We hire out picking crews and equipment to greenhouse growers, and we build the equipment ourselves. Crews for cherry tomatoes are getting hard to find, so I'd like a mobile picking arm: an arm on a cart that drives itself down the row, picks single cherry tomatoes and fills a crate. We'd build ten a year. The fruit is 25 to 35 mm across and has to arrive with its calyx on and no bruises, one every 20 seconds or better. Ripe trusses hang about 1 m up and as far as 700 mm out from the middle of the path. One side of the path at a time is fine.

The cart runs on the heating pipes, 50 mm pipe at 600 mm centres, and on the concrete path at the row's end, with a 15 mm step between the two. Leaving out the arm itself, keep it under 900 mm wide and 1,300 mm long, and under 150 kg empty. It should do at least 0.25 m/s and pick for 1.3 hours on a charge. It carries our 640 × 420 × 150 mm harvest crate, 200 N when full. We'll hang other tools on the arm later, so give it an ISO 9409-1-50-4-M6 face and 5 kg of payload. It's humid in there and things get misted, so the arm should be IP54. People work in the same rows: it mustn't run into them, and anyone at either end must be able to stop it at once. Expect the stop to be slapped with 300 N.

We're a general machine shop. At ten a year there will be no moulds or press tools, and our deburring tumbler takes nothing longer than 300 mm. Our own fitters have to be able to take the arm apart and repair it with hand tools.

# The design

**What the row demands**

The sizing cases are:
- 5 kg on the fully stretched arm
- the 15 mm step with a full crate
- a 300 N slap on the stop
- a 35 mm fruit that must pass everywhere without a squeeze

**Design decisions**

1. **Cut the stalk, don't pull.** Pulling risks leaving the calyx on the plant. The blower's 6 kPa on a 35 mm fruit gives only 6000 × π × 0.0175² = 5.8 N anyway. So suction only draws the fruit into the mouth, where a reflective light sensor sees it. A servo then sweeps a blunt finger across the rim and presses the stalk onto a fixed blade. Two moving blades would need a linkage and expose a second edge. The blade edge lies 24 mm from the mouth's axis, at the end of a notch that admits a stalk but no fruit.

2. **Let air carry the fruit.** If the arm took each fruit to the crate, it would leave the truss and have to find it again every time. A hose of 38 mm smooth bore, 3 mm over the largest fruit, lets the head stay among the leaves.

3. **Six axes.** A four-axis arm on a lift could reach 700 mm out, but its mouth would stay upright and could not tilt in under a truss. The links are 425 and 392.3 mm, 817 mm to the first wrist axis. The head sits a further 270 mm beyond the tool face.

4. **Two joint sizes, one layout.** Axes 1 to 3 use a size 25 strain wave gear, and the wrists a size 14. Both have crossed roller output bearings.
   - *Shoulder, stretched level with 5 kg:* payload 5 × 9.81 × 0.943 = 46 N m. The links add about 54 N m from estimated masses, so about 100 N m in all.
   - *What the large joint gives:* 1.45 N m × 101 × 0.75 = 110 N m from the motor. It is rated at 108, with a peak of 150. At 180°/s that takes 108 × 3.14 / 0.75 = 452 W, all that the 450 W motor has.
   - *Elbow:* about 40 N m, from the same joint.
   - *First wrist:* 5 × 9.81 × 0.125 = 6.1 N m, plus about 1.3 for the outer wrist, against 10 rated.
   - *Brakes:* a sprung pin catches a star wheel on the motor's shaft. With the load's centre 60 mm beyond the tool face, the shoulder needs about 102 N m and the first wrist 9.7. Springs of 235 and 35 N would let the stars slip from 101 and 9.1 N m at the joint. Springs of 280 and 42 N hold 1.19 × 101 = 120 and 0.108 × 101 = 10.9, without the gears' friction.
   - *What the slip protects:* the large star lets go at 1.9 N m at most. With the gear's friction that is 1.9 × 101 / 0.75 = 256 N m, and the gear is bought for a momentary 280. The small one comes to 0.19 × 101 / 0.75 = 26, of 50. A spoke of the large star then takes 69 N, or 91 MPa.

5. **Tubes between cast housings.** The upper arm is 86 × 5 mm aluminium tube. At 150 N m it sees 150,000 / 24,400 = 6 MPa, so strength is no issue. Bonded ends carry spigots, and radial screws under rubber bands hold every seam. A fitter can therefore undo the arm joint by joint.

6. **One solid driven axle, no steering.** The rails guide the cart, so it needs no differential. The far wheels have a vee for the pipe and two crowns for the floor. Each near side pairs a 200 mm rubber wheel with a grooved 190 mm acetal wheel, which clears the floor by 5 mm. The motor gives 27 × 25/15 = 45 N m at 30 rpm. On the step the lever is √(100² − 85²) = 53 mm, so 45 N m lifts 850 N on the driven axle.

7. **Batteries low, arm near the middle.** Two 12 V 35 Ah lead batteries hold 840 Wh. Picking takes 420 W × 1.3 h = 546 Wh, or 65% of that, which is about all that lead batteries give at 17.5 A. With the arm and its 5 kg stretched out to the left, the worse side, about 60 N m tips the cart over the rail and about 285 N m holds it down.

8. **Slow the fruit before the crate.** A 35 mm fruit weighs about 22 g and at 9 m/s carries 0.9 J. Crushing 28 of the 40 mm of foam stops it with about 32 N. It drops down a straight shaft onto a padded flap that forms the whole floor, so fruit can't bridge. Suction holds the flap shut. After ten fruits the blower stops and their weight opens it.

9. **Stopping for people.** A laser scanner at each end halts travel. At the height of the tray or the stop plate, 0.35 to 0.45 m, it would look over a fallen person. So both hang head down between the wheels and look out 82 mm above the path. A trunk 200 mm thick still rises into that plane if the ground between the pipes lies up to 200 − 82 = 118 mm below the path. While the arm picks, the controller keeps it within the cart's length, and both scanners watch 2.0 m of path beyond the wheels: 1.2 m for an outstretched hand, and 1.6 m/s × 0.5 s = 0.8 m for the steps taken while it stops. Someone nearer stops the arm, and picking waits. A stop button at each end first brakes the motors, then cuts their power after 0.5 s, in which the cart could roll 0.16 m at most. The near button stands on a 6 mm folded plate. A 300 N slap with a 100 mm lever gives 69 MPa at its 72 mm wide neck.

**Made without moulds**

- *Housings and elbow:* sand-cast A356 with 1.5° draft, then bored. Seventy castings a year suit loose patterns.
- *Caps, head, separator, flap:* sintered PA12. Fruit-side pieces are sealed with food-safe paint; mouth and finger stay bare.
- *Frame:* sawn 30 mm slotted profile, screwed, on a welded steel chassis.
- *Plates:* laser-cut. Most short ones are tumbled. The deck gets a machined 0.3 mm chamfer, which the tray and switch panel don't have in the model yet, and the battery box and chain guard are brushed by hand.
- *Flanges, cans, shafts, tube ends:* turned, with bolt circles drilled.
- *Bought:* gears, motors, encoders, bearings, rubber-tyred wheels, batteries, electrics, blower, hose, servo, camera and crate.

**Leads and hose**

- Supply and bus wires run through the hollow joints from board to board. Each board lies under its cap.
- The servo and camera leads loop outside the wrist, strapped and laced.
- The hose hangs in a free loop, so the controller keeps the neck within 1.1 m of the hose clips.
- Two data leads trail from the cart for trials.

**Order of assembly**

1. Weld and coat the chassis; fit motor, drive axle, chain and wheels.
2. Fit the battery box and the tray with its electrics.
3. Screw up posts, rails, shelf and mast, then panel, stop plate, scanners and deck.
4. Build each joint on the bench, then join the arm from the foot outward, threading wires before their plugs are fitted.
5. Bolt on the tool with four screws; add crate, separator and hose.

For service, batteries slide out through an end door. Each joint is opened at its cap, its gear and motor then come out at the seam, and the neck comes off for washing with one screw.

**Check against the brief**

- *Rails, 50 mm at 600:* met, the wheels' grooves stand 600 mm apart and reach 10 mm down over the pipe.
- *15 mm step:* to be tested. The motor lifts up to 850 N on the driven axle, and pushes the near axle over with up to 450 × 85/53 = 720 N on it, if the tyres grip. Cart and full crate weigh 129 × 9.81 + 200 = 1,470 N before the arm, so each axle's load must be worked out; the motor's 68 N m peak may be needed.
- *Width under 900:* met, about 810 over hose and shelf.
- *Length under 1,300:* met, 1,180 over the wheels.
- *Under 150 kg:* estimated at 115 kg. The boxed electrics, scanners and gear motor may take it to about 129. To be weighed.
- *0.25 m/s:* met, 0.31.
- *1.3 hours:* to be tested. At 17.5 A the batteries have little to spare, and worn to 80% they last about an hour, so larger ones must be found.
- *Crate and 200 N:* the crate fits, its foot between the shelf rails; load to be tested.
- *Reach, 700 out and 1 m up:* met, at most 875 mm from the shoulder, where links and tool give 817 + 270. The mouth is then about 930 mm from the nearest hose clip, within the 1.1 m limit.
- *Fruit size:* met as drawn, with a 38 mm bore, and still about 36 where the separator's lip grips the hose. Tolerances take some of that, so it is to be tried with 35 mm fruit.
- *Calyx, bruising, 20 s a fruit:* to be tested. Fruit still falls about 170 mm from the open flap to the crate mat, and the largest meets the foam with about 32 N. If that bruises it, the air must be slowed.
- *Tool face:* met, four M6 on a 50 mm circle round a 31.5 mm recess.
- *5 kg payload:* not settled, even with the arm still. The load's centre must lie within about 60 mm of the tool face; the buyer must be asked if the later tools allow that. Out there the shoulder needs about 102 N m of 108 and the first wrist 9.7 of 10, on estimated masses, so the links must be weighed and the sums redone. The brakes hold 120 and 10.9 without the gears' friction; to be tested.
- *IP54:* seals and gaskets are in place; to be tested. The arm controller in its film wrap, and the servo, camera, sensors and plug on the tool have no rating, and need covers or sealed types.
- *300 N slap:* met at the near stop's plate, 69 MPa against 235. The far stop hangs on the mast, whose foot then sees 300 × 0.43 = 129 N m on one M8 screw and one bracket, plus 300 × 0.08 = 24 N m of twist; to be worked out, then tested.
- *Stop at either end:* met, with a button at each; the 0.35 s allowed for braking is to be tested.
- *Not running into people:* not met yet, as guards are missing; then to be tested. There is no bumper: the 60 mm of length left at each end is too short for one, as the cart can roll 0.16 m. The scanners' field reaches 0.5 m beyond the wheels in travel and 2.0 m while the arm picks, when its force limit stays on too. At 82 mm up they see a trunk between the pipes, but miss a hand or foot that lies flat, and a corner up to about 0.08 m deep in front of the wheels. Guards close before the wheels must still be designed for these. How deep the ground lies between the pipes must be measured in each greenhouse.
- *No moulds, 300 mm tumbler:* met for moulds. The tray, 981 mm long, and the switch panel, 390, must still get their chamfer.
- *Hand-tool repair:* met for taking the joints apart. Pressed bearings and gears need a puller, and a glued motor is changed with its can and shaft.

Still open: joint limits exist in software only, so end stops must be worked out; nothing holds the hose loop, which needs a support; and changing rows needs a transfer trolley. Gear lengths must be checked against the units delivered. Two people at one end would each lift about 129 / 4 = 32 kg plus a share of the arm, so a trolley must come with the cart. Until it does, changing rows isn't solved: how the cart gets up onto the trolley, and what holds it there, must still be worked out. The model doesn't have the trolley.

design.py (build123d, millimetres) builds the pieces and their assembly, and ends with product, the parts list, where each made piece names the folder of its shop programs. Its other words: bodies: what moves as one, the first standing still; joins: how the copies of a body hold; joints: a tree, each at 0 in the pose drawn; stops: copies that meet at the end of a range; couples: gears, screws, belts and cables; rolls: how it runs on the floor; cables: drawn only; order: each copy with the way it comes from, and how far; show: about six seconds of the product at work; along: threaded on before the wire is fixed; carries: the load of its use; yearly: how many are made in a year; spec: the ratings, loads, sizes and flows of such a product; drives: what moves each axis; tools: tool points with their payload. Part 1 of 5:

FILE: design.py
"""Cherry tomato harvester: a pipe-rail cart, a six-axis arm and a suction head that cuts the stalk."""

import math
from collections import defaultdict, namedtuple
from functools import cache
from types import SimpleNamespace

from build123d import *


# ---------------------------------------------------------------- sizes of the arm
ARM_X, ARM_Y = -85, 280
BASE_HEIGHT, UPPER_ARM, FOREARM = 89.2, 425, 392.3
ELBOW_OFFSET, WRIST_2, WRIST_3 = 119.8, 94.7, 82.3
SHOULDER_LEAN, FOREARM_DROP, TOOL_RISE = 9, 44, 18

LARGE = SimpleNamespace(  # joints 1 to 3
    name="Large", body=120, neck=116, wall=5, out=65, branch=71, top=70, parting=47, slant=12, cap_edge=11,
    cap_screw=3, cap_circle=104, cap_boss=10, band=2.5, band_w=11,
    socket=100, spigot=11, spigot_bore=85, spigot_play=0.1, seam_screw=4, seam_length=14, seam_screws=10,
    gear_size=25, gear=110, gear_length=34, race=86, cup=61, pilot=85, screw=4, screws=12, hub_grip=0.04,  # the stock hat unit
    fixed_circle=102, fixed_length=40, output_circle=77, output_length=16, seal=(32, 4),
    floor=-3, gear_face=2, collar=5, gear_from=14, hub_end=21, brim=33, flange=40, seat=44, ring_end=54,  # levels above the seam
    stack_from=48, stack_to=72, winding=6, rear_from=80, rear=89, star=105, board=119,  # levels above the seam
    can=81, stator=76, rotor=41, bearing="6805", shaft_bore=19.5, shaft_shoulder=28, clip_groove=22.9, clip=1.2, clip_edge=1.7,
    preload_t=0.8, preload_turns=2, preload_fitted=1.5, preload_free=2.8, preload_newtons=150,  # on the floating bearing; the gear's thrust is 120 N at most
    tube=15, tube_bore=12, tube_bearing="6702", disc=38, magnet=32, star_d=60, star_t=2, solenoid=13, brake_r=27.5,
    board_d=92, board_hole=18, spacer=3, spacer_stud=5, spacer_circle=71, wire=2.6, wire_r=51,
    plug_tails=(-9.5, 42), plug_length=12.8, plug_pitch=5, plug_rise=2.6, bus_y=12,  # where the wires leave the link plugs
    lead_r=33.5, lead_angle=300, lead_pitch=4.5, motor_tail=(17, -37.5), motor_way=0, motor_pitch=3.5,  # where the phases leave the can, and their plug
    spring_turns=5, spring_strip=0.35, spring_fitted=2.3, spring_free=4.1, spring_newtons=280,  # the star slips at 1.19 to 1.9 N m
    rated=108, peak=150, shock=280, watts=450, motor_torque=1.45, grams=dict(outer=500, rigid=560, flex=110, wave=160, stator=560, rotor=130, solenoid=13, spring=3.4, preload=1.6, tube_ring=1.7))
SMALL = SimpleNamespace(  # joints 4 to 6
    name="Small", body=77, neck=75, wall=4, out=46.5, branch=46.5, top=56, parting=28, slant=16, cap_edge=8,
    cap_screw=2.5, cap_circle=65, cap_boss=8, band=1.7, band_w=7.5,
    socket=64, spigot=7.5, spigot_bore=52, spigot_play=0.1, seam_screw=2.5, seam_length=10, seam_screws=6,
    gear_size=14, gear=70, gear_length=23.5, race=52.4, cup=35.6, pilot=50, screw=3, screws=8, hub_grip=0.03,  # the stock hat unit
    fixed_circle=64, fixed_length=30, output_circle=44, output_length=10, seal=(20, 3),
    floor=-2, gear_face=2, collar=5, gear_from=9, hub_end=14, brim=23, flange=28.5, seat=31.5, ring_end=40,  # levels above the seam
    stack_from=34, stack_to=50, winding=4, rear_from=56, rear=63, star=75.5, board=87,  # levels above the seam
    can=55, stator=50, rotor=27, bearing="6802", shaft_bore=11, shaft_shoulder=17.5, clip_groove=13.4, clip=1, clip_edge=1,
    preload_t=0.45, preload_turns=3, preload_fitted=1.2, preload_free=2.4, preload_newtons=50,  # on the floating bearing; the gear's thrust is 40 N at most
    tube=8, tube_bore=6.4, tube_bearing="MR128", disc=24, magnet=22, star_d=38, star_t=1.5, solenoid=9, brake_r=17.5,
    board_d=55, board_hole=12, spacer=2.5, spacer_stud=3.5, spacer_circle=47, wire=1.4, wire_r=31,
    plug_tails=(-7, 25), plug_length=2, plug_pitch=2, plug_rise=1.2, bus_y=9,  # where the wires leave the link plugs
    lead_r=21.5, lead_angle=270, lead_pitch=2.8, motor_tail=(0, -25), motor_way=270, motor_pitch=2,  # where the phases leave the can, and their plug
    spring_turns=4, spring_strip=0.12, spring_fitted=1.5, spring_free=3.3, spring_newtons=42,  # the star slips at 0.108 to 0.19 N m
    rated=10, peak=28, shock=50, watts=70, motor_torque=0.22, grams=dict(outer=150, rigid=125, flex=35, wave=35, stator=135, rotor=40, solenoid=5, spring=0.6, preload=0.5, tube_ring=0.5))
for s in (LARGE, SMALL):
    s.plate = s.gear_face + s.gear_length  # the level of the flexspline's face
FOREARM_ROOT = SimpleNamespace(  # the seam between elbow and forearm, whose long spigot takes the elbow's moment
    name="Forearm root", neck=75, band=1.7, band_w=16,
    socket=64, spigot=24, spigot_bore=52, spigot_play=0.04, seam_screw=4, seam_length=10, seam_screws=10)

SEAM_GAP, SLIDE_FLOAT, BAND_PROUD, BAND_SEAT, BAND_STRETCH, CAST_DRAFT = 1.5, 0.2, 0.5, 1, 0.0125, 1.5
FIT, PILOT, GLUE, SEAT = 0.04, 0.02, 0.06, 0.02  # play of spigots, of the rims that centre a rotor, and of bonded seats; grip of a wheel's hub on its bearing
BEARING_GRIP, BEARING_PLAY = 0.01, 0.02  # a rotor's bearings are sealed, with C3 clearance; the rear one floats in the can
WRIST_2_EXTRA = WRIST_2 - SMALL.out - SMALL.branch  # taken up by a taller flange and slide ring
CAP_WALL, CAP_GAP, GASKET_T, CAP_SEAT, CAP_SCREW_LENGTH, CAP_SCREW_ANGLES = 2.5, 1, 1.5, 5, 12, (50, 230)
CAP_ROWS = ((0, 0), (0.3, 0.03), (0.6, 0.15), (0.82, 0.39), (0.95, 0.7), (1, 1))  # share of the height, share of the edge
SPACER_ANGLES, BRAKE_ANGLE, READER_ANGLE = (90, 210, 330), 150, 68  # from the branch
READER, READER_TONGUE, READER_GAP, READER_PITCH, PLUNGER, BRAKE_STROKE = (6, 14, 7), (4.5, 8, 2), 1, 9, (1, 5), 3
DISC_HUB, HUB_SCREW, MAGNET_T, MAGNET_GAP, BUS_WIRE, AXIS_PLUG_TAIL = 5, (2, 3), 3.5, 2, 2, 11
BOARD_T, LIP, STAR_SPOKES, STATOR_TEETH = 1.6, 1.5, 6, 12
SIGNAL_WIRE, SIGNAL_RISE, SIGNAL_TAIL = 1.2, 1.6, 0.5  # the brake's and the read head's leads leave their plugs just inside the board's rim
RATIO = 101  # flexible spline held, rigid ring driven; it passes three quarters of the motor's torque, and bears 108 (size 14: 11) N m on average

FOOT_D, FOOT_T, FOOT_CIRCLE, FOOT_BORE = 149, 10, 132, 80
FOOT_FLOOR, FOOT_SINK, BASE_SOCKET, BASE_PLUG = 4, (14, 3), (10, 32), (28, 43, 36)  # the socket's ends, and the plug's nut, drop and tail
UPPER_TUBE = SimpleNamespace(seams=(LARGE, LARGE), d=86, wall=5, collar=6, sleeve=40, bore=66, pin=10)
FOREARM_TUBE = SimpleNamespace(seams=(FOREARM_ROOT, SMALL), d=75, wall=2.5, collar=3, sleeve=25, bore=64, pin=6)
TUBE_PIN_D, TUBE_PIN_ANGLE = 4, 270  # a pin through tube and sleeve keeps a link's two axes parallel
ELBOW_FACE, ELBOW_REACH, ELBOW_BACK, ELBOW_ROOT, ELBOW_WALL = ELBOW_OFFSET - LARGE.out, 76, 47, 86, 4.5
FLANGE_D, FLANGE_CIRCLE, FLANGE_RECESS, FLANGE_STEP = 63, 50, 31.5, 6.5  # ISO 9409-1-50-4-M6
FLANGE_LENGTH, FLANGE_ROOM, TOOL_SOCKET_AT = WRIST_3 - SMALL.out, 38, 17
SENSOR_PLUG_PITCH = 1  # M8 x 1, IEC 61076-2-104

# ---------------------------------------------------------------- sizes of the cart
# x runs along the axles, y along the aisle; the origin is on the floor under the near axle.
WHEELBASE, WHEEL_D, GAUGE, RAIL_PIPE = 980, 200, 600, 50
AXLE_Z, WHEEL_IN, TYRE_W, RAIL_WHEEL_D, RAIL_WHEEL_W, RAIL_FLANGE, RAIL_GROOVE = WHEEL_D / 2, 218, 40, 190, 76, 14, 10
RAIL_WHEEL_IN = GAUGE / 2 - RAIL_WHEEL_W / 2 - WHEEL_IN  # from the floor wheel's inner face
TREAD_NOTCHES, NOTCH_D, NOTCH_DEPTH = 60, 4, 1.2
HUB_D, HUB_IN, DISC_FACE, DISC_BACK, WHEEL_CIRCLE, OUTER_BEARING = 56, -8, 16, 38, 132, 86  # from the floor wheel's inner face
NEAR_AXLE_D, DRIVE_AXLE_D, JOURNAL = 27, 25, 20

BAR, SLOT, SLOT_LIP, SLOT_ROOM, SLOT_FLOOR, CORE = 30, 8.2, 2.2, 16.5, 6, 6.8  # slotted profile 30 x 30, slot 8
FRAME_X, FRONT, REAR, FRAME_END = 180, 45, 1060, 1040
TUBE_W, TUBE_H, TUBE_WALL, CHASSIS_TOP = 30, 25, 2, 280
SLEEVE_D, SLEEVES = 14, {"Short sleeve": TUBE_H, "Long sleeve": TUBE_W}  # welded in, so that the bolts don't crush the tubes
VENTS_X, VENT_D = (-180, -130, 130, 180), 4  # in the front tube's face
CHASSIS_LOW, MIDDLE_TUBE_Y = CHASSIS_TOP - TUBE_H, 790
RAIL_TOP, SHELF_TOP, OUTER_RAIL_Z, MAST_TOP = 505, 605, 370, 1000
POSTS_Y, DECK_RAILS_Y, REAR_RAIL_Y = (FRONT + BAR / 2, 460, 860), (200, 360), 955
SHELF_X, SHELF_Y, MAST_Y = 375, (535, 925), 985
DECK_X, DECK_T, DECK_SCREWS_X, DECK_PASSAGE = (-195, 105), 20, (-145, 80), 36
EDGE_BREAK = 0.3  # the chamfer on the deck, on folded strips, and on cut pieces that are too long for the tumbler
DECK_TOP = RAIL_TOP + DECK_T
BRACKET, BRACKET_W, BRACKET_T = 30, 26, 4

UPRIGHTS_X, CARRIER_T, CARRIER_W, CARRIER_BOLTS_X = (-57, -19, 19, 57), 4, 132, (-38, 38)
UPRIGHT_FRONT, UPRIGHT_EYE, CARRIER_TOP, CARRIER_LOW = -12, 42, 380, 125
ANGLE_LENGTH, ANGLE_W, ANGLE_H = 440, 60, 24
BOX_W, BOX_Y, BOX_LOW, SHEET_T, BOX_BOLTS_Y = 270, (120, 322), 70, 2, (145, 300)
DOOR_BAR, DOOR_BAR_Z, DOOR_SCREWS_Z = 12, (80, 240), (100, 220)  # the battery box's far end is a door
BATTERY, BATTERY_PAD, PAD_FITTED, BATTERY_BAR_W, BATTERY_SCREW_Z = (131, 196, 155), (120, 25, 6), 4, 25, 243
FUSE, PANEL_HOLE = (24, 40, 12), 22.4
TIES, SIDE_TIES_Y, SERVO_TIE_X = {"Cable tie": 7, "Large cable tie": 10.4}, (380, 700), -125
TRAY_TOP, TRAY_BOLT_Y, TRAY_PASSAGE, GROMMET_D = CHASSIS_TOP + SHEET_T, 740, (-60, 480), 36
HANGER_X, PLATE_T, HANGER_W, HANGER_LOW, UNIT_BOLTS = 169, 6, 150, 62, 99
MOTOR_X, MOTOR_Y, MOTOR_Z, MOTOR_SQUARE, MOTOR_BOLTS, MOTOR_SHAFT, MOTOR_PLATE_LOW = -94, 862, 195, 90, 74, 15, 130
CHAIN_X, CHAIN_PITCH, SPROCKET_T, AXLE_TEETH, MOTOR_TEETH = -116, 9.525, 5.2, 25, 15  # chain 06B, 52 links
GUARD_X, GUARD_W, GUARD_LOW, GUARD_KNEE, GUARD_HEEL, HUB_ROOM = -133, 58, 50, 150, 925, 52
PANEL_H, PANEL_Z, PANEL_X = 110, 435, {"Isolator": 0, "Reset button": 55}
SCANNER, SCANNER_BASE, SCANNER_SCREWS, SCANNER_GLAND = (80, 80, 95), 50, 56, (12, 14)  # the aisle sensors
SCANNER_FOOT, NEAR_SCANNER, FAR_SCANNER, SCANNER_PLATE = 150, (105, -58), (-48, 1038), (-46, 40, -14, 94)  # they hang head down from this level, at these x and y; their plate's edges
STOP_BOX, STOP_BOX_SCREWS, STOP_BOX_GLAND, NEAR_STOP, FAR_STOP = (68, 68, 50), 48, 14, (-325, 640), (-100, 935)  # a stop at each end: x and height
STOP_PLATE_T, STOP_PLATE_W, STOP_PLATE_NECK, STOP_FOLD_Z, STOP_PLATE_SCREWS_Y = 6, 76, -287, (390, 545), (104, 176)
HANDLE_CENTRES, HANDLE_REACH, HANDLE_D, HANDLE_FOOT = 150, 50, 20, 12
CASE, CASE_Y, CASE_WALL, CASE_LID, CASE_SCREWS, CHARGING_Z, GLAND = (300, 300, 180), 680, 4, 6, 284, 356, (16, 8, 20)  # the electrics box
CASE_LUG, CASE_LUG_SCREWS, CASE_BOSS, CASE_BOSSES = (30, 18, 4), (318, 270), (12, 6), (220, 266)  # its lugs outside, and its blind bosses inside
MOUNTING_PLATE, UNIT_FOOT, CLINCH = (280, 4), (11, 3), (8.7, 2, 6.4, 0.9)  # an M5 clinch nut's body and shank
ENTRIES = {  # its glands, by the way that their wall faces: the place along the wall, and the height
    (0, -1, 0): {"computer": (-104, 406), "minus": (TRAY_PASSAGE[0], 406), "arm": (-32, 424), "arm stop": (38, 439), "driver": (99, 406), "servo": (126, 406)},
    (-1, 0, 0): {"near stop": (-80, 439), "near sensor": (-50, 439)},
    (0, 1, 0): {"blower": (-128, 379), "charge": (-88, 362), "far stop": (-70, 444), "isolator": (-20, 406), "far sensor": (15, 434), "reset": (55, 424),
                "motor": (128, 392), "brake": (128, 359)}}
UNITS = {  # the middle of each, and its size; all but the first two stand in the electrics box
    "Arm controller": ([(0, 217)], (300, 255, 170)), "Vision computer": ([(0, 395)], (300, 90, 185)),
    "Contactor": ([(-105, 610), (-40, 610)], (55, 80, 70)), "Safety relay": ([(25, 610)], (45, 115, 110)), "Converter": ([(100, 610)], (70, 110, 40)),
    "Terminal block": ([(-62, 750)], (150, 60, 30)), "Motor driver": ([(82, 750)], (110, 80, 35)), "Charging fuse": ([(-96, 688)], (46, 36, 40))}
BOXED = list(UNITS)[2:]

CRATE, CRATE_TAPER, CRATE_WALL = (640, 420, 150), 8, 3
CRATE_VENTS_X, CRATE_RIBS_X, CRATE_GRIP_X = (54, 67, 80, 93, 106, 230, 252, 265, 278), (30, 120, 217, 292), 168
CRATE_MAT = (604, 384, 6)
SEPARATOR_X, SEPARATOR_LOW, SEPARATOR_W, SEPARATOR_H, SEPARATOR_WALL, SEPARATOR_CORNER = -215, 915, 140, 120, 4, 12
INLET_X, INLET_Z, INLET_REACH, BLOWER_D, BLOWER_CIRCLE, BLOWER_EYE = -20, 66, 101, 140, 154, 104
CATCH_PAD, CATCH_PAD_LAYERS, FLAP_PAD = (114, 88, 20), 2, (124, 124, 6)  # 40 of soft foam stop a fruit of 14 g from 9 m/s with 20 N
OUTLET_W, OUTLET_LOW, OUTLET_GRIP, FLAP_T, FLAP_RIB, FLAP_PIN, FLAP_SWING = 148, -24, 10, 2.5, 4, 80, 45
PIN_D, KNUCKLE_D, KNUCKLE_W, LUG_W, FLAP_TAIL, FLAP_WEIGHT, WEIGHT_SLOT = 4, 10, 27, 6, (38, 8, 10), (30, 12), 6
HOLDER_X, HOLDER_Z, HOLDER_T, HOLDER_PAD, PAD_SCREWS_Z = (-240, -45), (885, 990), 4, 52, (24, 64)
SEPARATOR_Y = MAST_Y - BAR / 2 - HOLDER_T - HOLDER_PAD - SEPARATOR_W / 2
HOSE_D, HOSE_BORE, HOSE_PITCH, HOSE_RIB, HOSE_Y, HOSE_CLIPS_X = 45, 38, 9, 2.5, 18, (-150, -70)  # 38 mm suction hose, for fruit up to 35
CLIP_W, CLIP_T, CLIP_WALL, CLIP_SLEEVE = 18, 8, 3.5, (7, 12)  # the sleeve takes the screw's force off the nylon
HOSE_LOOP = ((289, 205, 340), (296, 196, 245), (306, 152, 188), (298, 96, 196), (268, 52, 234), (190, -14, 322), (102, -42, 416), (22, -20, 482))
HOSE_RISER = ((-275, 30, 509), (-345, 115, 514), (-378, 300, 545), (-393, 420, 630), (-372, 470, 770), (-310, 545, 920))

# ---------------------------------------------------------------- sizes of the tool
ADAPTER_T, ADAPTER_PILOT, PLUG_LENGTH, PLUG_SCREW = 12, 4, 16, 20
EXTENSION, EXTENSION_WALL, EXTENSION_RISE, EXTENSION_END = 25, 2, 33.5, 140
ROD, ROD_FROM, ROD_END, ROD_SCREWS, PLATE_SCREWS = 12, 95, 250, (105, 128), (228, 243)
ROD_RISE = EXTENSION_RISE + EXTENSION / 2 - EXTENSION_WALL - ROD / 2
SENSORS, SENSOR_RISE, SENSOR_AIM = (36, 129), 28.5, 52
SENSOR_STEM, SENSOR_OUT, SENSOR_TIE = EXTENSION + 6, 16, 85  # its barrel stands clear of the key's way to the flange screw
HEAD_REACH, HEAD_RISE, HEAD_TILT, HEAD_PLATE_T, HEAD_PAD = 270, 28, 35, 4, 27
HEAD_PLATE = ((-58, -6), (-47, 18), (-4, 35), (13, -26), (-4, -33), (-4, -77), (10, -77), (10, -88), (-28, -88), (-28, -77), (-12, -77), (-12, -36), (-32, -44))
HEAD_SCREWS = ((-39, 7), (-20, 18), (-8, -82.5))
PASSAGE, MOUTH_D, MOUTH_FLARE, BARREL_D, BARREL_LOW, BARREL_TOP, MOUTH_TOP = HOSE_BORE, 40, 44, 47, -149, 26, 37
NECK_D, NECK_GRIP, NECK_END, CUFF_D, CUFF = 42, 22, -222, 50, 24
SERVO, SERVO_X, SERVO_SHAFT_Y, SERVO_EARS, SERVO_SEAT, SERVO_TOP = (20, 40, 37), 40, -10, 48.5, 12, 22
BLADE, BLADE_T, BLADE_ANGLE, BLADE_BEVEL, BLADE_SCREWS = (25, 49, 21), 1, 143, 20, ((32, -17), (44, -17))  # its edge lies 24 from the mouth's axis
FINGER_W, FINGER_T, FINGER_GAP, FINGER_OPEN, FINGER_SWING = 11, 4, 0.5, 220, 84
FINGER_VEE = ((19, -7), (32, 0), (60, -14))  # it spans the mouth, and its middle passes over the notch
HORN_D, HORN_T, HORN_CIRCLE, HORN_RISE = 20, 4, 14, 7
SERVO_LEAD_Z, SERVO_SLOT = -9.5, 7
CAMERA, CAMERA_AT, CAMERA_TILT, CAMERA_SCREWS, CAMERA_PAD = (42, 42, 23), (0, 88, 6), 45, 20, 6  # it sees the mouth's axis from 20 to 500 above the rim
CAMERA_ARM, CAMERA_ARM_T = ((18, -48), (18, -12), (76, -12), (98, 10), (98, -4), (82, -20)), 8
STRAP_W, STRAP_ANGLE, LACING_D, LACING_R = 2, 135, 1, 3.3
BEAM_Z, HEAD_TIE, PLUG_RISE, PLUG_TAIL = 16, (4, -82.5), 11.5, 20

# ---------------------------------------------------------------- standard parts
PITCH = {2: 0.4, 2.5: 0.45, 3: 0.5, 4: 0.7, 5: 0.8, 6: 1, 8: 1.25, 10: 1.5}
TAP_DRILL = {2: 1.6, 2.5: 2.05, 3: 2.5, 4: 3.3, 5: 4.2, 6: 5, 8: 6.8, 10: 8.5}
CLEAR = {2: 2.4, 2.5: 2.9, 3: 3.4, 4: 4.5, 5: 5.5, 6: 6.6, 8: 9, 10: 11}
HEAD = {"ISO4762": {2: 3.8, 2.5: 4.5, 3: 5.5, 4: 7, 5: 8.5, 6: 10, 8: 13, 10: 16},
        "ISO7380": {3: 5.7, 4: 7.6, 5: 9.5, 6: 10.5, 8: 14}, "ISO10642": {2.5: 5.6, 3: 6.72, 4: 8.96}}
NUTS = {4: (7, 3.2, 5), 5: (8, 2.5, 2.5), 8: (13, 6.8, 9.2), 10: (16, 8.4, 11.4)}  # flats, height of the hexagon, height in all
BEARINGS = {"6802": (15, 24, 5, 17.9), "6805": (25, 37, 7, 28.8), "6204": (20, 47, 14, 28.6), "6702": (15, 21, 4, 16.8), "MR128": (8, 12, 3.5, 9.2)}  # bore, outside, width, inner ring
WASHER_M6, BALL_TRACK = (6.4, 12, 1.6), 0.6
SINK = 0.25  # a countersunk head lies so far under a round face

# ---------------------------------------------------------------- features
UP, DOWN = (0, 0, 1), (0, 0, -1)
ON = (Align.CENTER, Align.CENTER, Align.MIN)
UNDER = (Align.CENTER, Align.CENTER, Align.MAX)
# A hole: its mouth, the way in, diameter, depth, depth of thread, countersink, and whether it is reamed, and a fine thread's pitch.
Bore = namedtuple("Bore", "at along d depth thread sink reamed fine", defaults=(0, 0, False, 0))


def polar(radius, angle, z=0):
    return (radius * math.cos(math.radians(angle)), radius * math.sin(math.radians(angle)), z)


def spread(count, start=0):
    return [start + 360 * k / count for k in range(count)]


def tapped(at, along, d, grip):
    """A blind tapped hole for a screw that goes in by grip."""
    thread = round(grip + 1.6 * PITCH[d], 1)
    return Bore(at, along, d, round(thread + 2 * PITCH[d], 1), thread)


def drill(holes):
    """Cuts holes into the part being built; threads are plain, at their major diameter."""
    alike = defaultdict(list)
    for hole in holes:
        alike[hole[2:6]].append(Plane(origin=hole.at, z_dir=hole.along))
    for (d, depth, thread, sink), mouths in alike.items():
        with Locations(*mouths):
            Cylinder(d / 2, thread or depth, align=ON, mode=Mode.SUBTRACT)
            if 0 < thread < depth:
                Cylinder(TAP_DRILL[d] / 2, depth, align=ON, mode=Mode.SUBTRACT)
            if sink:
                Cone(sink / 2, d / 2, (sink - d) / 2, align=ON, mode=Mode.SUBTRACT)


def chamfered(corners):
    """The points of an outline; a corner with a third figure is chamfered by that much."""
    points = []
    for before, corner, after in zip([corners[-1], *corners], corners, [*corners[1:], corners[0]]):
        here = Vector(*corner[:2])
        ends = [here + (Vector(*other[:2]) - here).normalized() * corner[2] for other in (before, after)] if len(corner) > 2 else [here]
        points += [(p.X, p.Y) for p in ends]
    return points


def outline(corners, plane=Plane.XY):
    with BuildSketch(plane) as sketch:
        with BuildLine():
            Polyline(*chamfered(corners), close=True)
        make_face()
    return sketch.sketch


def turn(corners, mode=Mode.ADD):
    """Revolves a half section of (diameter, z[, chamfer]) corners about z."""
    revolve(outline([(c[0] / 2, *c[1:]) for c in corners], Plane.XZ), Axis.Z, mode=mode)


def turn_along_x(corners, mode=Mode.ADD):
    """Revolves a half section of (diameter, x[, chamfer]) corners about x."""
    revolve(outline([(c[1], c[0] / 2, *c[2:]) for c in corners], Plane.XZ), Axis.X, mode=mode)


def ring(inside, outside, z0, z1, edge=0):
    """The half section of a plain ring."""
    return [(d, z, edge) if edge and d else (d, z) for d, z in ((inside, z0), (outside, z0), (outside, z1), (inside, z1))]


def hexagon(flats, z0, z1, mode=Mode.ADD):
    with BuildSketch(Plane.XY.offset(z0)) as sketch:
        RegularPolygon(flats / 2, 6, major_radius=False)
    extrude(sketch.sketch, z1 - z0, mode=mode)


def block(x0, x1, y0, y1, z0, z1, mode=Mode.ADD):
    with Locations((x0, y0, z0)):
        Box(x1 - x0, y1 - y0, z1 - z0, align=Align.MIN, mode=mode)


# ---------------------------------------------------------------- standard parts
def make_screw(standard, d, length):
    head, tip = HEAD[standard][d], 0.1 * d
    height = {"ISO4762": d, "ISO7380": 0.55 * d, "ISO10642": 0}[standard]
    top = {"ISO4762": [(d, 0), (head, 0), (head, height, tip)],
           "ISO7380": [(d, 0), (head, 0), (head, 0.15 * height), (0.85 * head, 0.55 * height), (0.55 * head, height)],
           "ISO10642": [(d, (d - head) / 2), (head, 0)]}[standard]
    with BuildPart() as screw:
        turn([(0, -length), (d, -length, tip), *top, (0, height)])
        hexagon((0.8 if standard == "ISO4762" else 0.6) * d, height - 0.4 * d, height, Mode.SUBTRACT)
    return screw.part


def make_set_screw(d, length):
    with BuildPart() as screw:
        turn([(0, -length), (d, -length, 0.1 * d), (d, 0), (0, 0)])
        hexagon(d / 2, -0.4 * length, 0, Mode.SUBTRACT)
    return screw.part


def make_nut(d):
    flats, height, top = NUTS[d]
    with BuildPart() as nut:
        hexagon(flats, 0, height)
        if top > height:  # a lock nut's nylon ring
            turn([(0, height), (0.94 * flats, height), (0.8 * flats, top), (0, top)])
        Hole(d / 2)
    return nut.part


def make_ring(inside, outside, z0, z1, edge=0):
    """Dowels, inserts, washers and other plain rounds."""
    with BuildPart() as part:
        turn(ring(inside, outside, z0, z1, edge))
    return part.part


def vee(d, middle, depth):
    """The corners of a raceway in a round face; a negative depth goes inward."""
    return [(d, middle - abs(depth)), (d + 2 * depth, middle), (d, middle + abs(depth))]


def ball_track(code):
    bore, outside, *_ = BEARINGS[code]
    return BALL_TRACK if outside - bore > 8 else BALL_TRACK / 3


def make_bearing_inner(code):
    bore, _, width, shoulder = BEARINGS[code]
    with BuildPart() as inner:
        turn([(bore, 0, 0.3), (shoulder, 0), *vee(shoulder, width / 2, -ball_track(code)), (shoulder, width), (bore, width, 0.3)])
    return inner.part


def make_bearing_outer(code):
    """With its balls and seals; the balls are drawn as a ridge in the inner ring's groove."""
    bore, outside, width, shoulder = BEARINGS[code]
    face = outside - min(3, (outside - bore) / 3)
    with BuildPart() as outer:
        turn([(shoulder + 0.1, 0.3), (face, 0.3), (face, 0), (outside, 0, 0.3), (outside, width, 0.3),
              (face, width), (face, width - 0.3), (shoulder + 0.1, width - 0.3), *vee(shoulder + 0.1, width / 2, -ball_track(code))[::-1]])
    return outer.part


# ---------------------------------------------------------------- a joint's housing and cap
# The housing's z is the joint's axis, with the output below and the cap above; its branch lies along x.
def parting_plane(s, lift=0):
    """The slanted face between housing and cap."""
    return Plane(origin=(0, 0, s.parting), x_dir=(math.cos(math.radians(s.slant)), 0, math.sin(math.radians(s.slant))),
                 z_dir=(-math.sin(math.radians(s.slant)), 0, math.cos(math.radians(s.slant)))).offset(lift)


def cap_screw_spots(s):
    """Where the cap's screws cross the parting."""
    spots = [polar(s.cap_circle / 2, angle) for angle in CAP_SCREW_ANGLES]
    return [(x, y, round(s.parting + x * math.tan(math.radians(s.slant)), 1)) for x, y, _ in spots]


def socket_holes(s, face):
    """Countersunk holes round a socket whose mouth lies in the plane face, which looks outward."""
    holes = []
    for angle in spread(s.seam_screws):
        at = face.from_local_coords(polar(s.neck / 2 - BAND_SEAT, angle, -s.band_w / 2))
        inward = face.from_local_coords((0, 0, -s.band_w / 2)) - at
        holes.append(Bore(tuple(at), tuple(inward.normalized()), CLEAR[s.seam_screw], (s.neck - s.socket) / 2,
                          sink=HEAD["ISO10642"][s.seam_screw] + 2 * SINK))
    return holes


def spigot_holes(s, level=0):
    """Their tapped mates, in a spigot that hangs below level."""
    depth = (s.socket - s.spigot_bore) / 2 + 0.5
    return [Bore(polar(s.socket / 2, a, level - s.band_w / 2), polar(-1, a), s.seam_screw, depth, depth) for a in spread(s.seam_screws)]


def branch_face(s, reach=None):
    return Plane(origin=(reach or s.branch, 0, 0), x_dir=(0, 1, 0), z_dir=(1, 0, 0))


def socket_cut(s, face):
    """Half sections of a socket's bore, and of the rebate for the band that hides its screws."""
    bore = [(0, face - s.spigot - 1), (s.socket, face - s.spigot - 1), (s.socket, face - 0.5), (s.socket + 1, face), (0, face)]
    return bore, ring(s.neck - 2 * BAND_SEAT, s.neck + 6, face - s.band_w, face)


def gear_holes(s, level, along, depth, thread=0):
    """The bolt circle that clamps gear, front plate and motor can into the housing."""
    return [Bore(polar(s.fixed_circle / 2, a, level), along, s.screw if thread else CLEAR[s.screw], depth, thread)
            for a in spread(s.screws, 180 / s.screws)]


def cap_screw_holes(s):
    spot_faces = [Bore((x, y, z + 2), DOWN, 2 * s.cap_screw + 1, 3) for x, y, z in cap_screw_spots(s)]
    return spot_faces, [tapped((x, y, z - 1), DOWN, s.cap_screw, CAP_SCREW_LENGTH - CAP_SEAT - 1) for x, y, z in cap_screw_spots(s)]


def end_at(face, stock=0):
    """Cuts the part off at face; with stock, farther out and drafted both ways from y = 0, as on a pattern."""
    for side in (-1, 1) if stock else (0,):
        normal = face.z_dir + Vector(0, side * math.tan(math.radians(CAST_DRAFT)), 0)
        split(bisect_by=Plane(origin=face.origin + face.z_dir * (stock and stock + 1.5), z_dir=normal), keep=Keep.BOTTOM)


def housing_skin(s, stock=0):
    """The T of two barrels; with stock, its ends are the pattern's."""
    low, end = SEAM_GAP - s.out, s.branch + 10
    with BuildPart() as skin:
        turn([(0, low - 10), (s.neck, low - 10), (s.neck, low + 3), (s.body, low + s.spigot + 6), (s.body, s.top + 10), (0, s.top + 10)])
        end_at(parting_plane(s), stock)
        end_at(Plane(origin=(0, 0, low), z_dir=DOWN), stock)
        with BuildPart():
            turn_along_x([(0, 0), (s.neck - 2, 0), (s.neck, s.body / 2), (s.neck, end), (0, end)])
            end_at(branch_face(s), stock)
    return skin.part


def housing_room(s, stock=0, prints=0):
    """The cored room: gear seat, motor space and the passage to the branch."""
    seat, ring_end, inside = s.seat - s.out, s.ring_end - s.out, s.body - 2 * s.wall
    mouth, floor = s.gear - 2 * stock, s.branch - s.spigot - 1
    corner = (mouth, seat - stock - 0.4, stock) if stock else (mouth, seat)  # the core has draft and a broken edge here
    passage, top, low, end = s.socket - 4, s.top + prints, -s.out - prints, s.branch + prints
    with BuildPart() as room:
        turn([(0, low - 10), (mouth, low - 10), corner, (s.can + 1 - 2 * stock, seat - stock),
              (s.can + 1 - 2 * stock, ring_end), (inside - 2, ring_end + 0.6), (inside, ring_end + 2.5), (inside, top + 10), (0, top + 10)])
        with BuildPart():
            turn_along_x([(0, 0), (passage, 0), (passage, end + 10), (0, end + 10)])
            for side in (-1, 1):  # the gear seat's wall runs on across the branch
                with Locations(Pos(floor + 1.5, 0, ring_end + 4) * Rot(side * CAST_DRAFT, 0, -side * CAST_DRAFT)):
                    Box(s.body, s.body, s.body, align=(Align.MAX, Align.CENTER, Align.MAX), mode=Mode.SUBTRACT)
        for face in (Plane.XY.offset(top), Plane(origin=(0, 0, low), z_dir=DOWN), branch_face(s, end)):
            end_at(face, stock)
        for x, y, z in cap_screw_spots(s):  # bosses, open toward the core box's pull
            away = math.copysign(s.body / 4, y)
            with BuildSketch(Plane.XY.offset(z - CAP_SCREW_LENGTH - 2)):
                with Locations((x, y)):
                    Circle(s.cap_boss / 2)
                    Polygon((-s.cap_boss / 2, 0), (s.cap_boss / 2, 0), (s.cap_boss / 2 + 2, away), (-s.cap_boss / 2 - 2, away), align=None)
            extrude(amount=CAP_SCREW_LENGTH + 8, dir=UP, mode=Mode.SUBTRACT)
    return room.part


def make_housing(s):
    spot_faces, cap_threads = cap_screw_holes(s)
    low, ring_t = SEAM_GAP - s.out, s.ring_end - s.seat + 0.6
    with BuildPart() as housing:
        add(housing_skin(s))
        add(housing_room(s), mode=Mode.SUBTRACT)
        turn([(0, low), (s.gear + 1, low), (s.gear - 1, low + 1), (0, low + 1)], Mode.SUBTRACT)
        for section in socket_cut(s, s.branch):
            turn_along_x(section, Mode.SUBTRACT)
        drill(gear_holes(s, s.seat - s.out, UP, ring_t, ring_t) + socket_holes(s, branch_face(s)) + spot_faces + cap_threads)
    return housing.part


def cap_skin(s, wall=0):
    """From the slanted rim to the level crown; with wall, the room under it."""
    rim, rows = parting_plane(s, CAP_GAP).origin.Z + CAP_GAP * math.sin(math.radians(s.slant)) * math.tan(math.radians(s.slant)), []
    for height, edge in CAP_ROWS:
        lean, radius = s.slant * (1 - height), s.body / 2 - wall - s.cap_edge * edge * (0.8 if wall else 1)
        level = rim + height * (s.top - wall - rim) - (0.2 if wall and not height else 0)
        with BuildSketch(Plane(Pos(0, 0, level) * Rot(0, -lean, 0))) as row:
            Ellipse(radius / math.cos(math.radians(lean)), radius)
        rows.append(row.sketch)
    with BuildPart() as skin:
        loft(rows)
    return skin.part


def make_cap(s):
    spots = cap_screw_spots(s)
    with BuildPart() as cap:
        add(cap_skin(s))
        with BuildPart(mode=Mode.SUBTRACT):
            add(cap_skin(s, CAP_WALL))
            with Locations(*[(x, y, 0) for x, y, _ in spots]):
                Cylinder(s.cap_boss / 2, s.top, align=ON, mode=Mode.SUBTRACT)
        with Locations(*[(x, y, z - 1) for x, y, z in spots]):  # feet on the spot faces, so that the gasket is squeezed by a third and no more
            Cylinder(s.cap_screw + 0.3, CAP_SEAT - 1, align=ON)
        drill([Bore((x, y, z + CAP_SEAT), UP, HEAD["ISO4762"][s.cap_screw] + 0.7, s.top) for x, y, z in spots])
        drill([Bore((x, y, z + CAP_SEAT), DOWN, CLEAR[s.cap_screw], 2 * CAP_SEAT) for x, y, z in spots])
    return cap.part


def make_gasket(s):
    stretch = 1 / math.cos(math.radians(s.slant))
    spots = [(x * stretch + GASKET_T / 2 * math.tan(math.radians(s.slant)), y) for x, y, _ in cap_screw_spots(s)]
    with BuildPart() as gasket:
        with BuildSketch():
            Ellipse((s.body / 2 - 0.3) * stretch, s.body / 2 - 0.3)
            Ellipse((s.body / 2 - s.wall) * stretch, s.body / 2 - s.wall, mode=Mode.SUBTRACT)
            with Locations(*spots):
                Circle(s.cap_boss / 2 + 1)
                Circle(s.cap_screw + 0.6, mode=Mode.SUBTRACT)
        extrude(amount=GASKET_T)
    return gasket.part


# ---------------------------------------------------------------- inside a joint
# These pieces have their origin on the joint's axis, in the seam.
def output_holes(s, level, along, depth, thread=0):
    return [Bore(polar(s.output_circle / 2, a, level), along, s.screw if thread else CLEAR[s.screw], depth, thread)
            for a in spread(s.screws, 180 / s.screws)]


def output_flange_holes(s, extra=0):
    return output_holes(s, s.floor, UP, s.gear_face - s.floor), spigot_holes(s, -extra)


def shaft_sizes(s):
    """The rotor shaft's journal and stepped ends, and the levels of what sits on it."""
    journal, _, width, _ = BEARINGS[s.bearing]
    disc, clip = s.rear + READER_TONGUE[2] + READER_GAP, s.star + s.star_t + s.spring_fitted
    top = clip + s.clip + s.clip_edge
    return SimpleNamespace(journal=journal, end=journal - 1, seal=s.gear_face - s.seal[1], hub=s.gear_face + 2.5, front=s.flange - width, width=width,
                           rear=s.rear - LIP - s.preload_fitted - width, disc=disc, collar=disc + DISC_HUB, clip=clip, steady=top - BEARINGS[s.tube_bearing][2], top=top)


def tube_levels(s):
    """The output tube's two ends."""
    return 1 - s.spigot, s.board - MAGNET_GAP - 0.5


def tube_boss(s):
    return s.seal[0] + 6


def make_output_flange(s, extra=0, pocket=True):
    """Its recess centres it on the circular spline; its boss holds shaft seal and output tube, and the wires' way out is flared."""
    z, end, stop, seal = shaft_sizes(s), -extra - s.spigot, tube_levels(s)[0], s.seal[0]
    spigot, (axial, radial) = s.socket - s.spigot_play, output_flange_holes(s, extra)
    with BuildPart() as flange:
        turn([(s.tube_bore, end, 0.7), (spigot, end, 0.5), (spigot, -extra), (s.gear - 0.6, -extra, 0.3), (s.gear - 0.6, s.collar, 0.5),
              (s.pilot, s.collar, 0.3), (s.pilot, s.gear_face), (seal, s.gear_face, 0.3), (seal, z.seal), (seal - 3, z.seal), (seal - 3, z.seal - 0.5),
              (s.tube, z.seal - 0.5, 0.3), (s.tube, stop), (s.tube_bore, stop)])
        if pocket:
            turn(ring(tube_boss(s), s.spigot_bore, end, s.floor), Mode.SUBTRACT)
            drill(axial + radial)
    return flange.part


def make_output_tube(s):
    """Its far end sits in a ball bearing in the rotor shaft, which holds it true while its bond in the flange cures."""
    z, (low, high), bonded, journal = shaft_sizes(s), tube_levels(s), s.tube - FIT, s.tube - BEARING_PLAY
    with BuildPart() as tube:
        turn([(s.tube_bore, low, 0.2), (bonded, low, 0.3), (bonded, z.seal), (s.tube, z.seal), (s.tube, z.steady - 2), (journal, z.steady - 2),
              (journal, high, 0.3), (s.tube_bore, high, 0.2)])
    return tube.part


def make_shaft_seal(s):
    """Its lip faces the gear, and keeps the grease out of the hollow shaft; drawn free."""
    z, outside, top = shaft_sizes(s), s.seal[0] + 0.2, s.gear_face
    with BuildPart() as seal:
        turn([(z.end + 0.6, z.seal), (outside, z.seal, 0.3), (outside, top), (outside - 2, top), (outside - 2, z.seal + 1), (z.end + 2.2, z.seal + 1),
              (z.end + 1.6, top - 0.3), (z.end + 0.3, top - 0.3), (z.end - 0.4, top - 1)])
    return seal.part


def make_slide_ring(s, extra=0):
    """The seam band presses it against the housing's face."""
    with BuildPart() as slide_ring:
        turn(ring(s.gear - 0.4, s.neck + 2 * (s.band - BAND_SEAT) - 1, SLIDE_FLOAT - extra, SEAM_GAP))
    return slide_ring.part


def band_bore(s):
    return round((s.neck - 2 * BAND_SEAT) * (1 - BAND_STRETCH), 1)


def make_band(s):
    """At its free size: it is stretched onto its seat, and squeezed endwise."""
    with BuildPart() as band:
        turn(ring(band_bore(s), band_bore(s) + 2 * s.band, -s.band_w, BAND_PROUD))
    return band.part


def raceway(s, d):
    """The vee on which the crossed rollers run."""
    return vee(d, (s.gear_from + s.brim - 1.5) / 2, 1.5)


def make_gear_outer_ring(s):
    with BuildPart() as outer:
        turn([(s.race, s.gear_from), *raceway(s, s.race), (s.race, s.brim), (s.gear - PILOT, s.brim), (s.gear - PILOT, s.gear_from, 0.3)])
        drill(gear_holes(s, s.gear_from, UP, s.brim - s.gear_from))
    return outer.part


def output_thread(s):
    return s.output_length + s.floor - s.gear_face + 1.5


def make_circular_spline(s):
    d, pilot = s.race - 0.1, s.pilot - PILOT
    with BuildPart() as spline:
        turn([(s.cup + 2.4, s.gear_face, 0.3), (pilot, s.gear_face, 0.3), (pilot, s.gear_from), (d, s.gear_from), *raceway(s, d), (d, s.brim - 1.5), (s.cup + 0.2, s.brim - 1.5),
              (s.cup + 0.2, s.gear_face + 1.5), (s.cup + 2.4, s.gear_face + 1.5)])
        drill(output_holes(s, s.gear_face, UP, output_thread(s), output_thread(s)))
    return spline.part


def make_flexspline(s):
    with BuildPart() as hat:
        turn([(s.cup - 1, s.gear_face + 2), (s.cup, s.gear_face + 2), (s.cup, s.brim), (s.gear - PILOT, s.brim), (s.gear - PILOT, s.plate),
              (s.race, s.plate), (s.race, s.brim + 0.6), (s.cup - 1, s.brim + 0.6)])
        drill(gear_holes(s, s.brim, UP, s.plate - s.brim))
    return hat.part


def make_wave_generator(s):
    z = shaft_sizes(s)
    low, high = z.hub, z.hub + 0.7 * (s.hub_end - z.hub)
    with BuildPart() as generator:
        turn([(z.end, low, 0.3), (s.cup - 7, low), (s.cup - 7, low + 1), (s.cup - 3, low + 1), (s.cup - 3, low), (s.cup - 1.2, low), (s.cup - 1.2, high),
              (z.end + 5, high), (z.end + 5, s.hub_end), (z.end, s.hub_end, 0.3)])
    return generator.part


def make_front_plate(s):
    """Its bearing's boss reaches into the flexspline's hat."""
    z, outside = shaft_sizes(s), BEARINGS[s.bearing][1] - BEARING_GRIP
    with BuildPart() as plate:
        turn([(outside - 2.5, z.front - LIP), (outside + 7, z.front - LIP, 0.3), (outside + 7, s.plate), (s.gear - PILOT, s.plate, 0.3), (s.gear - PILOT, s.flange, 0.3),
              (outside, s.flange, 0.3), (outside, z.front), (outside - 2.5, z.front)])
        drill(gear_holes(s, s.plate, UP, s.flange - s.plate))
    return plate.part


def reader_place(s):
    return Rot(0, 0, READER_ANGLE) * Pos(s.disc / 2 + 0.8 + READER[0] / 2, 0, s.rear)


def phase_spots(s):
    """Where the motor's three wires pass the can's rear wall."""
    return [Vector(polar(s.lead_r, s.lead_angle)) + polar(k * s.lead_pitch, s.lead_angle + 90) for k in (-1, 0, 1)]


def can_rear_holes(s):
    t = s.rear - s.rear_from
    return [*[tapped(polar(s.spacer_circle / 2, a, s.rear), DOWN, s.spacer, s.spacer_stud) for a in SPACER_ANGLES],
            *[Bore(tuple((reader_place(s) * Pos(0, side * READER_PITCH / 2, 0)).position), DOWN, 2, t, t) for side in (-1, 1)],
            Bore(polar(s.brake_r, BRAKE_ANGLE, s.rear), DOWN, 4, t, t), *[Bore((at.X, at.Y, s.rear), DOWN, round(s.wire + 0.6, 1), t) for at in phase_spots(s)]]


def make_motor_can(s):
    outside, bore = BEARINGS[s.bearing][1] + BEARING_PLAY, s.stator + GLUE
    with BuildPart() as can:
        turn([(bore, s.flange, 0.5), (s.gear - PILOT, s.flange, 0.3), (s.gear - PILOT, s.seat, 0.5), (s.can, s.seat), (s.can, s.rear, 0.5),
              (outside - 2.5, s.rear), (outside - 2.5, s.rear - LIP), (outside, s.rear - LIP), (outside, s.rear_from, 0.3),
              (s.stator - 2, s.rear_from), (s.stator - 2, s.stack_to), (bore, s.stack_to)])
        drill(gear_holes(s, s.flange, UP, s.seat - s.flange) + can_rear_holes(s))
    return can.part


def make_stator(s):
    inner, outer = s.rotor / 2 + 1.5, s.stator / 2 - 2
    with BuildPart() as stator:
        turn(ring(s.rotor + 1, s.stator, s.stack_from, s.stack_to, 0.3))
        with BuildSketch(Plane.XY.offset(s.stack_from - s.winding)):  # a coil on each tooth
            with PolarLocations(0, STATOR_TEETH, s.lead_angle):
                Polygon((inner, -0.22 * inner), (outer, -0.22 * outer), (outer, 0.22 * outer), (inner, 0.22 * inner), align=None)
        extrude(amount=s.stack_to - s.stack_from + 2 * s.winding)
    return stator.part


def make_rotor(s):
    with BuildPart() as rotor:
        turn(ring(s.shaft_shoulder + GLUE, s.rotor, s.stack_from - 0.5, s.stack_to + 0.5, 0.3))
    return rotor.part


def make_rotor_shaft(s):
    z, stop, steady = shaft_sizes(s), s.stack_from - 0.5, BEARINGS[s.tube_bearing][1] - BEARING_GRIP
    seat, press, passed, sealed = z.journal + 0.01, z.end + s.hub_grip, z.journal - FIT, z.end - FIT
    groove = z.clip - 0.1, z.clip + s.clip  # the spring holds the circlip against the outer flank
    with BuildPart() as shaft:
        turn([(s.shaft_bore, z.seal), (sealed, z.seal, 0.5), (sealed, z.hub - 1), (press, z.hub - 0.5), (press, s.hub_end), (passed, s.hub_end, 0.1), (passed, z.front - 1),
              (seat, z.front - 0.5), (seat, s.flange), (s.shaft_shoulder, s.flange), (s.shaft_shoulder, stop - 3), (s.shaft_shoulder + 3, stop - 3),
              (s.shaft_shoulder + 3, stop), (s.shaft_shoulder, stop), (s.shaft_shoulder, z.rear, 0.3), (seat, z.rear), (seat, s.rear - 1), (passed, s.rear - 0.5),
              (passed, z.disc), (z.end, z.disc), (z.end, groove[0]), (s.clip_groove, groove[0]), (s.clip_groove, groove[1]), (z.end, groove[1]),
              (z.end, z.top, 0.3), (steady, z.top, 0.3), (steady, z.steady), (s.shaft_bore, z.steady)])
    return shaft.part


def hub_screws(s):
    """Set screws hold code disc, brake collar and magnet ring, so that the joint comes apart; a key reaches two through the branch, and one over the rim."""
    z = shaft_sizes(s)
    hubs = {"code disc": (z.end, z.end + 7, 0, z.collar - 2), "brake collar": (z.end, z.end + 8, 0, (z.collar + s.star) / 2),
            "magnet ring": (s.tube - BEARING_PLAY, s.magnet, 180, s.board - MAGNET_GAP - 2)}  # shaft, hub, angle, level
    return {name: Bore(polar(hub / 2, angle, level), polar(-1, angle), HUB_SCREW[0], *[(hub - shaft) / 2 + 0.2] * 2) for name, (shaft, hub, angle, level) in hubs.items()}


def make_code_disc(s):
    """It stands on the shaft's shoulder, with its track facing the can."""
    z = shaft_sizes(s)
    with BuildPart() as disc:
        turn([(z.end + PILOT, z.disc), (s.disc, z.disc), (s.disc, z.disc + 1), (z.end + 7, z.disc + 1), (z.end + 7, z.collar), (z.end + PILOT, z.collar)])
        drill([hub_screws(s)["code disc"]])
    return disc.part


def make_read_head():
    with BuildPart() as head:
        Box(*READER, align=ON)
        with Locations((-READER[0] / 2, 0, 0)):  # the optics lie under the disc's track
            Box(*READER_TONGUE, align=(Align.MAX, Align.CENTER, Align.MIN))
        with Locations((0, READER_PITCH / 2, 0), (0, -READER_PITCH / 2, 0)):
            Hole(CLEAR[2] / 2)
    return head.part


def make_solenoid(s):
    top, room = s.star - s.rear - 2.8, PLUNGER[1] + BRAKE_STROKE
    with BuildPart() as solenoid:
        turn([(0, -5), (4, -5, 0.4), (4, 0), (s.solenoid, 0), (s.solenoid, top, 0.4), (3.1, top), (3.1, room), (6.1, room), (6.1, PLUNGER[0]), (0, PLUNGER[0])])
    return solenoid.part


def make_brake_pin(s):
    """Drawn with the current on: without it, the solenoid's spring lifts the pin between the star's spokes."""
    tip = s.star - s.rear - 0.8
    with BuildPart() as pin:
        turn([(0, PLUNGER[0]), (6, PLUNGER[0]), (6, PLUNGER[1]), (3, PLUNGER[1]), (3, tip, 0.3), (0, tip)])
    return pin.part


def make_brake_star(s):
    """The pin meets it at 600 rpm at most: 9 mJ, of the 40 that a hardened spoke of the large star takes without a set."""
    bore, hub = shaft_sizes(s).end + 0.3, shaft_sizes(s).end / 2 + 4.5
    with BuildPart() as star:
        with BuildSketch(Plane.XY.offset(s.star)) as face:
            Circle(hub)
            with PolarLocations((s.star_d + bore) / 4, STAR_SPOKES):
                SlotOverall((s.star_d - bore) / 2, 2 * s.star_t + 1)
            fillet([v for v in face.vertices() if abs(math.hypot(v.X, v.Y) - hub) < 0.01], 1.5)
            Circle(bore / 2, mode=Mode.SUBTRACT)
        extrude(amount=s.star_t)
    return star.part

def make_brake_collar(s):
    """The face that the star rubs on; it stands on the code disc's hub."""
    z = shaft_sizes(s)
    with BuildPart() as collar:
        turn(ring(z.end + FIT, z.end + 8, z.collar, s.star))
        drill([hub_screws(s)["brake collar"]])
    return collar.part


def make_wave_spring(inside, outside, seat, fitted, thick, waves, turns):
    """Three or four waves round a ring of nested turns, which hang together at one place. It is drawn a little into the seat that it presses."""
    low, high, radius = seat - 0.15 + thick, seat + fitted, (inside + outside) / 4
    half = {3: [(0.4, low), (0.6, low), (0.95, high), (1.3, high)], 4: [(0.1, high), (0.64, low), (0.76, low), (1, high), (1.3, high)]}[waves]
    top = [(side * share * radius, low + high - level if waves == 3 and side < 0 else level) for side in (-1, 1) for share, level in half[::side]]
    wave = lambda start, end: [(x, level - start) for x, level in top] + [(x, level - end) for x, level in reversed(top)]
    with BuildPart() as spring:
        extrude(outline(wave(0, thick), Plane.XZ), outside, both=True)
        for between in (thick * k / turns for k in range(1, turns)):
            extrude(outline(wave(between - 0.01, between + 0.01), Plane.XZ.offset(1 - outside / 2)), outside, dir=(0, -1, 0), mode=Mode.SUBTRACT)
        turn(ring(inside, outside, seat - 1, high + 1), Mode.INTERSECT)
    return spring.part


def make_wave_washer(s):
    """It presses the star onto the collar, so that the star holds the loaded arm, and slips before the gear is harmed; each is tried on the bench."""
    end = shaft_sizes(s).end
    return make_wave_spring(end + 0.3, end + 6, s.star + s.star_t, s.spring_fitted, s.spring_turns * s.spring_strip, 3, s.spring_turns)


def make_bearing_spring(s):
    """It presses the floating rear bearing toward the front one."""
    z, outside = shaft_sizes(s), BEARINGS[s.bearing][1]
    return make_wave_spring(outside - 5, outside - 0.4, z.rear + z.width, s.preload_fitted, s.preload_t, 4, s.preload_turns)


def make_circlip(s):
    z = shaft_sizes(s)
    with BuildPart() as clip:  # DIN 471
        turn(ring(s.clip_groove, z.end + 4, z.clip, z.clip + s.clip))
        block(0, z.end, -1, 1, z.clip, z.clip + s.clip, Mode.SUBTRACT)
    return clip.part


def make_magnet_ring(s):
    """It carries no load; its set screw is tightened to 0.05 N m only, with thread locker, which the tube's wall bears."""
    top, tube_top = s.board - MAGNET_GAP, tube_levels(s)[1]
    with BuildPart() as magnet:
        turn([(s.tube, top - MAGNET_T, 0.2), (s.magnet, top - MAGNET_T, 0.2), (s.magnet, top, 0.2), (s.tube_bore, top, 0.3), (s.tube_bore, tube_top), (s.tube, tube_top)])
        drill([hub_screws(s)["magnet ring"]])
    return magnet.part


def make_spacer(s):
    height = s.board - s.rear
    with BuildPart() as spacer:
        hexagon(s.spacer + 2, 0, height)
        Cylinder(s.spacer / 2, s.spacer_stud, align=UNDER)
        drill([Bore((0, 0, height), DOWN, s.spacer, 7)])
    return spacer.part


def make_drive_board(s):
    with BuildPart() as board:
        with BuildSketch():
            Circle(s.board_d / 2)
            Circle(s.board_hole / 2, mode=Mode.SUBTRACT)
            with Locations(*[polar(s.spacer_circle / 2, a) for a in SPACER_ANGLES]):
                Circle(s.spacer / 2 + 0.1, mode=Mode.SUBTRACT)
        extrude(amount=BOARD_T)
    return board.part


# ---------------------------------------------------------------- foot, links and tool flange
FOOT_TOP = BASE_HEIGHT - LARGE.out
FOOT_BOLTS = [polar(FOOT_CIRCLE / 2, a) for a in spread(4, 45)]
FOOT_DOWELS = FOOT_HOLE_AT, FOOT_SLOT_AT = [polar(FOOT_CIRCLE / 2, a) for a in (0, 180)]
FOOT_SLOT = 10, 8.02  # 8 FG8 wide, and radial: one dowel centres the foot, the other only clocks it


def foot_holes():
    axial = [Bore((x, y, FOOT_T), DOWN, 8.5, FOOT_T) for x, y, _ in FOOT_BOLTS] + [Bore((*FOOT_HOLE_AT[:2], FOOT_T), DOWN, 8, FOOT_T, reamed=True)]
    return axial, socket_holes(LARGE, Plane.XY.offset(FOOT_TOP))


def make_foot():
    """Its floor shuts the arm, and carries the base socket; the bolts' heads are sunk below the way of the seam's screws."""
    with BuildPart() as foot:
        turn([(PANEL_HOLE, 0, 0.3), (FOOT_D, 0, 0.5), (FOOT_D, FOOT_T, 1), (LARGE.neck, FOOT_T), (LARGE.neck, FOOT_TOP), (FOOT_BORE, FOOT_TOP),
              (FOOT_BORE, FOOT_FLOOR), (PANEL_HOLE, FOOT_FLOOR)])
        for section in socket_cut(LARGE, FOOT_TOP):
            turn(section, Mode.SUBTRACT)
        drill(sum(foot_holes(), []) + [Bore((x, y, FOOT_T), DOWN, *FOOT_SINK) for x, y, _ in FOOT_BOLTS])
        with BuildSketch():
            with Locations(FOOT_SLOT_AT):
                SlotOverall(*FOOT_SLOT)
        extrude(amount=FOOT_T, mode=Mode.SUBTRACT)
    return foot.part


def make_base_socket():
    """Its collar seals on the foot's underside, and its thread for the plug reaches through the deck."""
    back, front = BASE_SOCKET
    with BuildPart() as socket:
        turn([(0, -front), (22, -front, 0.8), (22, -4), (30, -4, 1), (30, 0), (22, 0), (22, back, 0.8), (0, back)])
    return socket.part


def make_base_plug():
    """Its gland grips the arm's cable."""
    (nut, drop, tail), front = BASE_PLUG, BASE_SOCKET[1]
    with BuildPart() as plug:
        turn([(0, -drop - 10), (20, -drop - 10, 3), (20, -front - 3), (nut, -front - 3, 1), (nut, 9 - front, 1), (22, 9 - front), (22, -front), (0, -front)])
        with Locations(Pos(0, 0, -drop) * Rot(0, 90, 0)):
            Cylinder(7.5, tail, align=ON)
    return plug.part


def tube_length(link):
    between = UPPER_ARM - 2 * LARGE.branch if link is UPPER_TUBE else FOREARM - ELBOW_REACH - SMALL.branch
    return between - 2 * link.collar


def tube_pin_holes(link):
    """In the tube, in line with each other."""
    return [Bore(polar(link.d / 2, TUBE_PIN_ANGLE, level), polar(-1, TUBE_PIN_ANGLE), TUBE_PIN_D, link.wall + 0.5, reamed=True)
            for level in (link.sleeve / 2, tube_length(link) - link.sleeve / 2)]


def make_link_tube(link):
    with BuildPart() as tube:
        turn(ring(link.d - 2 * link.wall, link.d, 0, tube_length(link), 0.3))
        drill(tube_pin_holes(link))
    return tube.part


def sleeve_d(link):
    return link.d - 2 * link.wall - 0.2


def tube_end_holes(link, s):
    """The seam's threads and the pin's hole come from one jig."""
    at, wall = polar(sleeve_d(link) / 2, TUBE_PIN_ANGLE, link.collar + link.sleeve / 2), (sleeve_d(link) - link.bore) / 2
    return [*spigot_holes(s), Bore(at, polar(-1, TUBE_PIN_ANGLE), TUBE_PIN_D - 0.02, wall + 0.5, reamed=True)]


def make_tube_end(link, s):
    """Bonded and pinned into the tube, with a spigot for the socket of the seam s."""
    sleeve, spigot, end = sleeve_d(link), s.socket - s.spigot_play, link.collar + link.sleeve
    collar = [(s.neck, 0, 0.3), (s.neck, 2.5, 0.3), (link.d + 2, link.collar)] if s.neck > link.d else [(s.neck, 0, 0.3), (s.neck, link.collar, 0.3)]
    floor = link.collar if link.bore > s.spigot_bore else 0
    with BuildPart() as plug:
        turn([(s.spigot_bore, -s.spigot, 0.3), (spigot, -s.spigot, 0.5), (spigot, 0), *collar, (sleeve, link.collar), (sleeve, end, 0.8),
              (link.bore, end, 0.3), (link.bore, floor), (s.spigot_bore, floor)])
        drill(tube_end_holes(link, s))
    return plug.part


def elbow_body(wall=0, stock=0, prints=0):
    """A barrel with a round back and a tapering branch; with wall, the room in it."""
    radius, back = LARGE.neck / 2 - wall, ELBOW_BACK - wall
    mouth, outlet = (LARGE.socket - 4, FOREARM_ROOT.socket - 4) if wall else (LARGE.neck, FOREARM_ROOT.neck)
    taper = [(ELBOW_ROOT - 2 * wall - 6, ELBOW_REACH - 44), (outlet, ELBOW_REACH - FOREARM_ROOT.spigot - 4)] if wall else [(outlet + 2, ELBOW_REACH - 20), (outlet, ELBOW_REACH - 10)]
    top, reach = ELBOW_FACE + prints, ELBOW_REACH + prints
    neck = ELBOW_FACE - LARGE.spigot - 3
    with BuildPart() as elbow:
        with BuildSketch(Plane.XZ):
            with BuildLine():
                Polyline((radius, 8), (radius, neck - 8), (mouth / 2, neck), (mouth / 2, top + 10), (0, top + 10), (0, -back), (2, -back))
                EllipticalCenterArc((2, 8), radius - 2, back + 8, start_angle=-90, arc_size=90)
            make_face()
        revolve(axis=Axis.Z)
        turn_along_x([(0, 0), (ELBOW_ROOT - 2 * wall, 0), *taper, (outlet, reach + 10), (0, reach + 10)])
        for face in (Plane.XY.offset(top), branch_face(FOREARM_ROOT, reach)):
            end_at(face, stock)
    return elbow.part


def elbow_holes():
    return socket_holes(LARGE, Plane.XY.offset(ELBOW_FACE)) + socket_holes(FOREARM_ROOT, branch_face(FOREARM_ROOT, ELBOW_REACH))


def make_elbow():
    with BuildPart() as elbow:
        add(elbow_body())
        add(elbow_body(ELBOW_WALL), mode=Mode.SUBTRACT)
        for section in socket_cut(LARGE, ELBOW_FACE):
            turn(section, Mode.SUBTRACT)
        for section in socket_cut(FOREARM_ROOT, ELBOW_REACH):
            turn_along_x(section, Mode.SUBTRACT)
        drill(elbow_holes())
    return elbow.part


FLANGE_SCREWS = [polar(FLANGE_CIRCLE / 2, a) for a in spread(4, 45)]
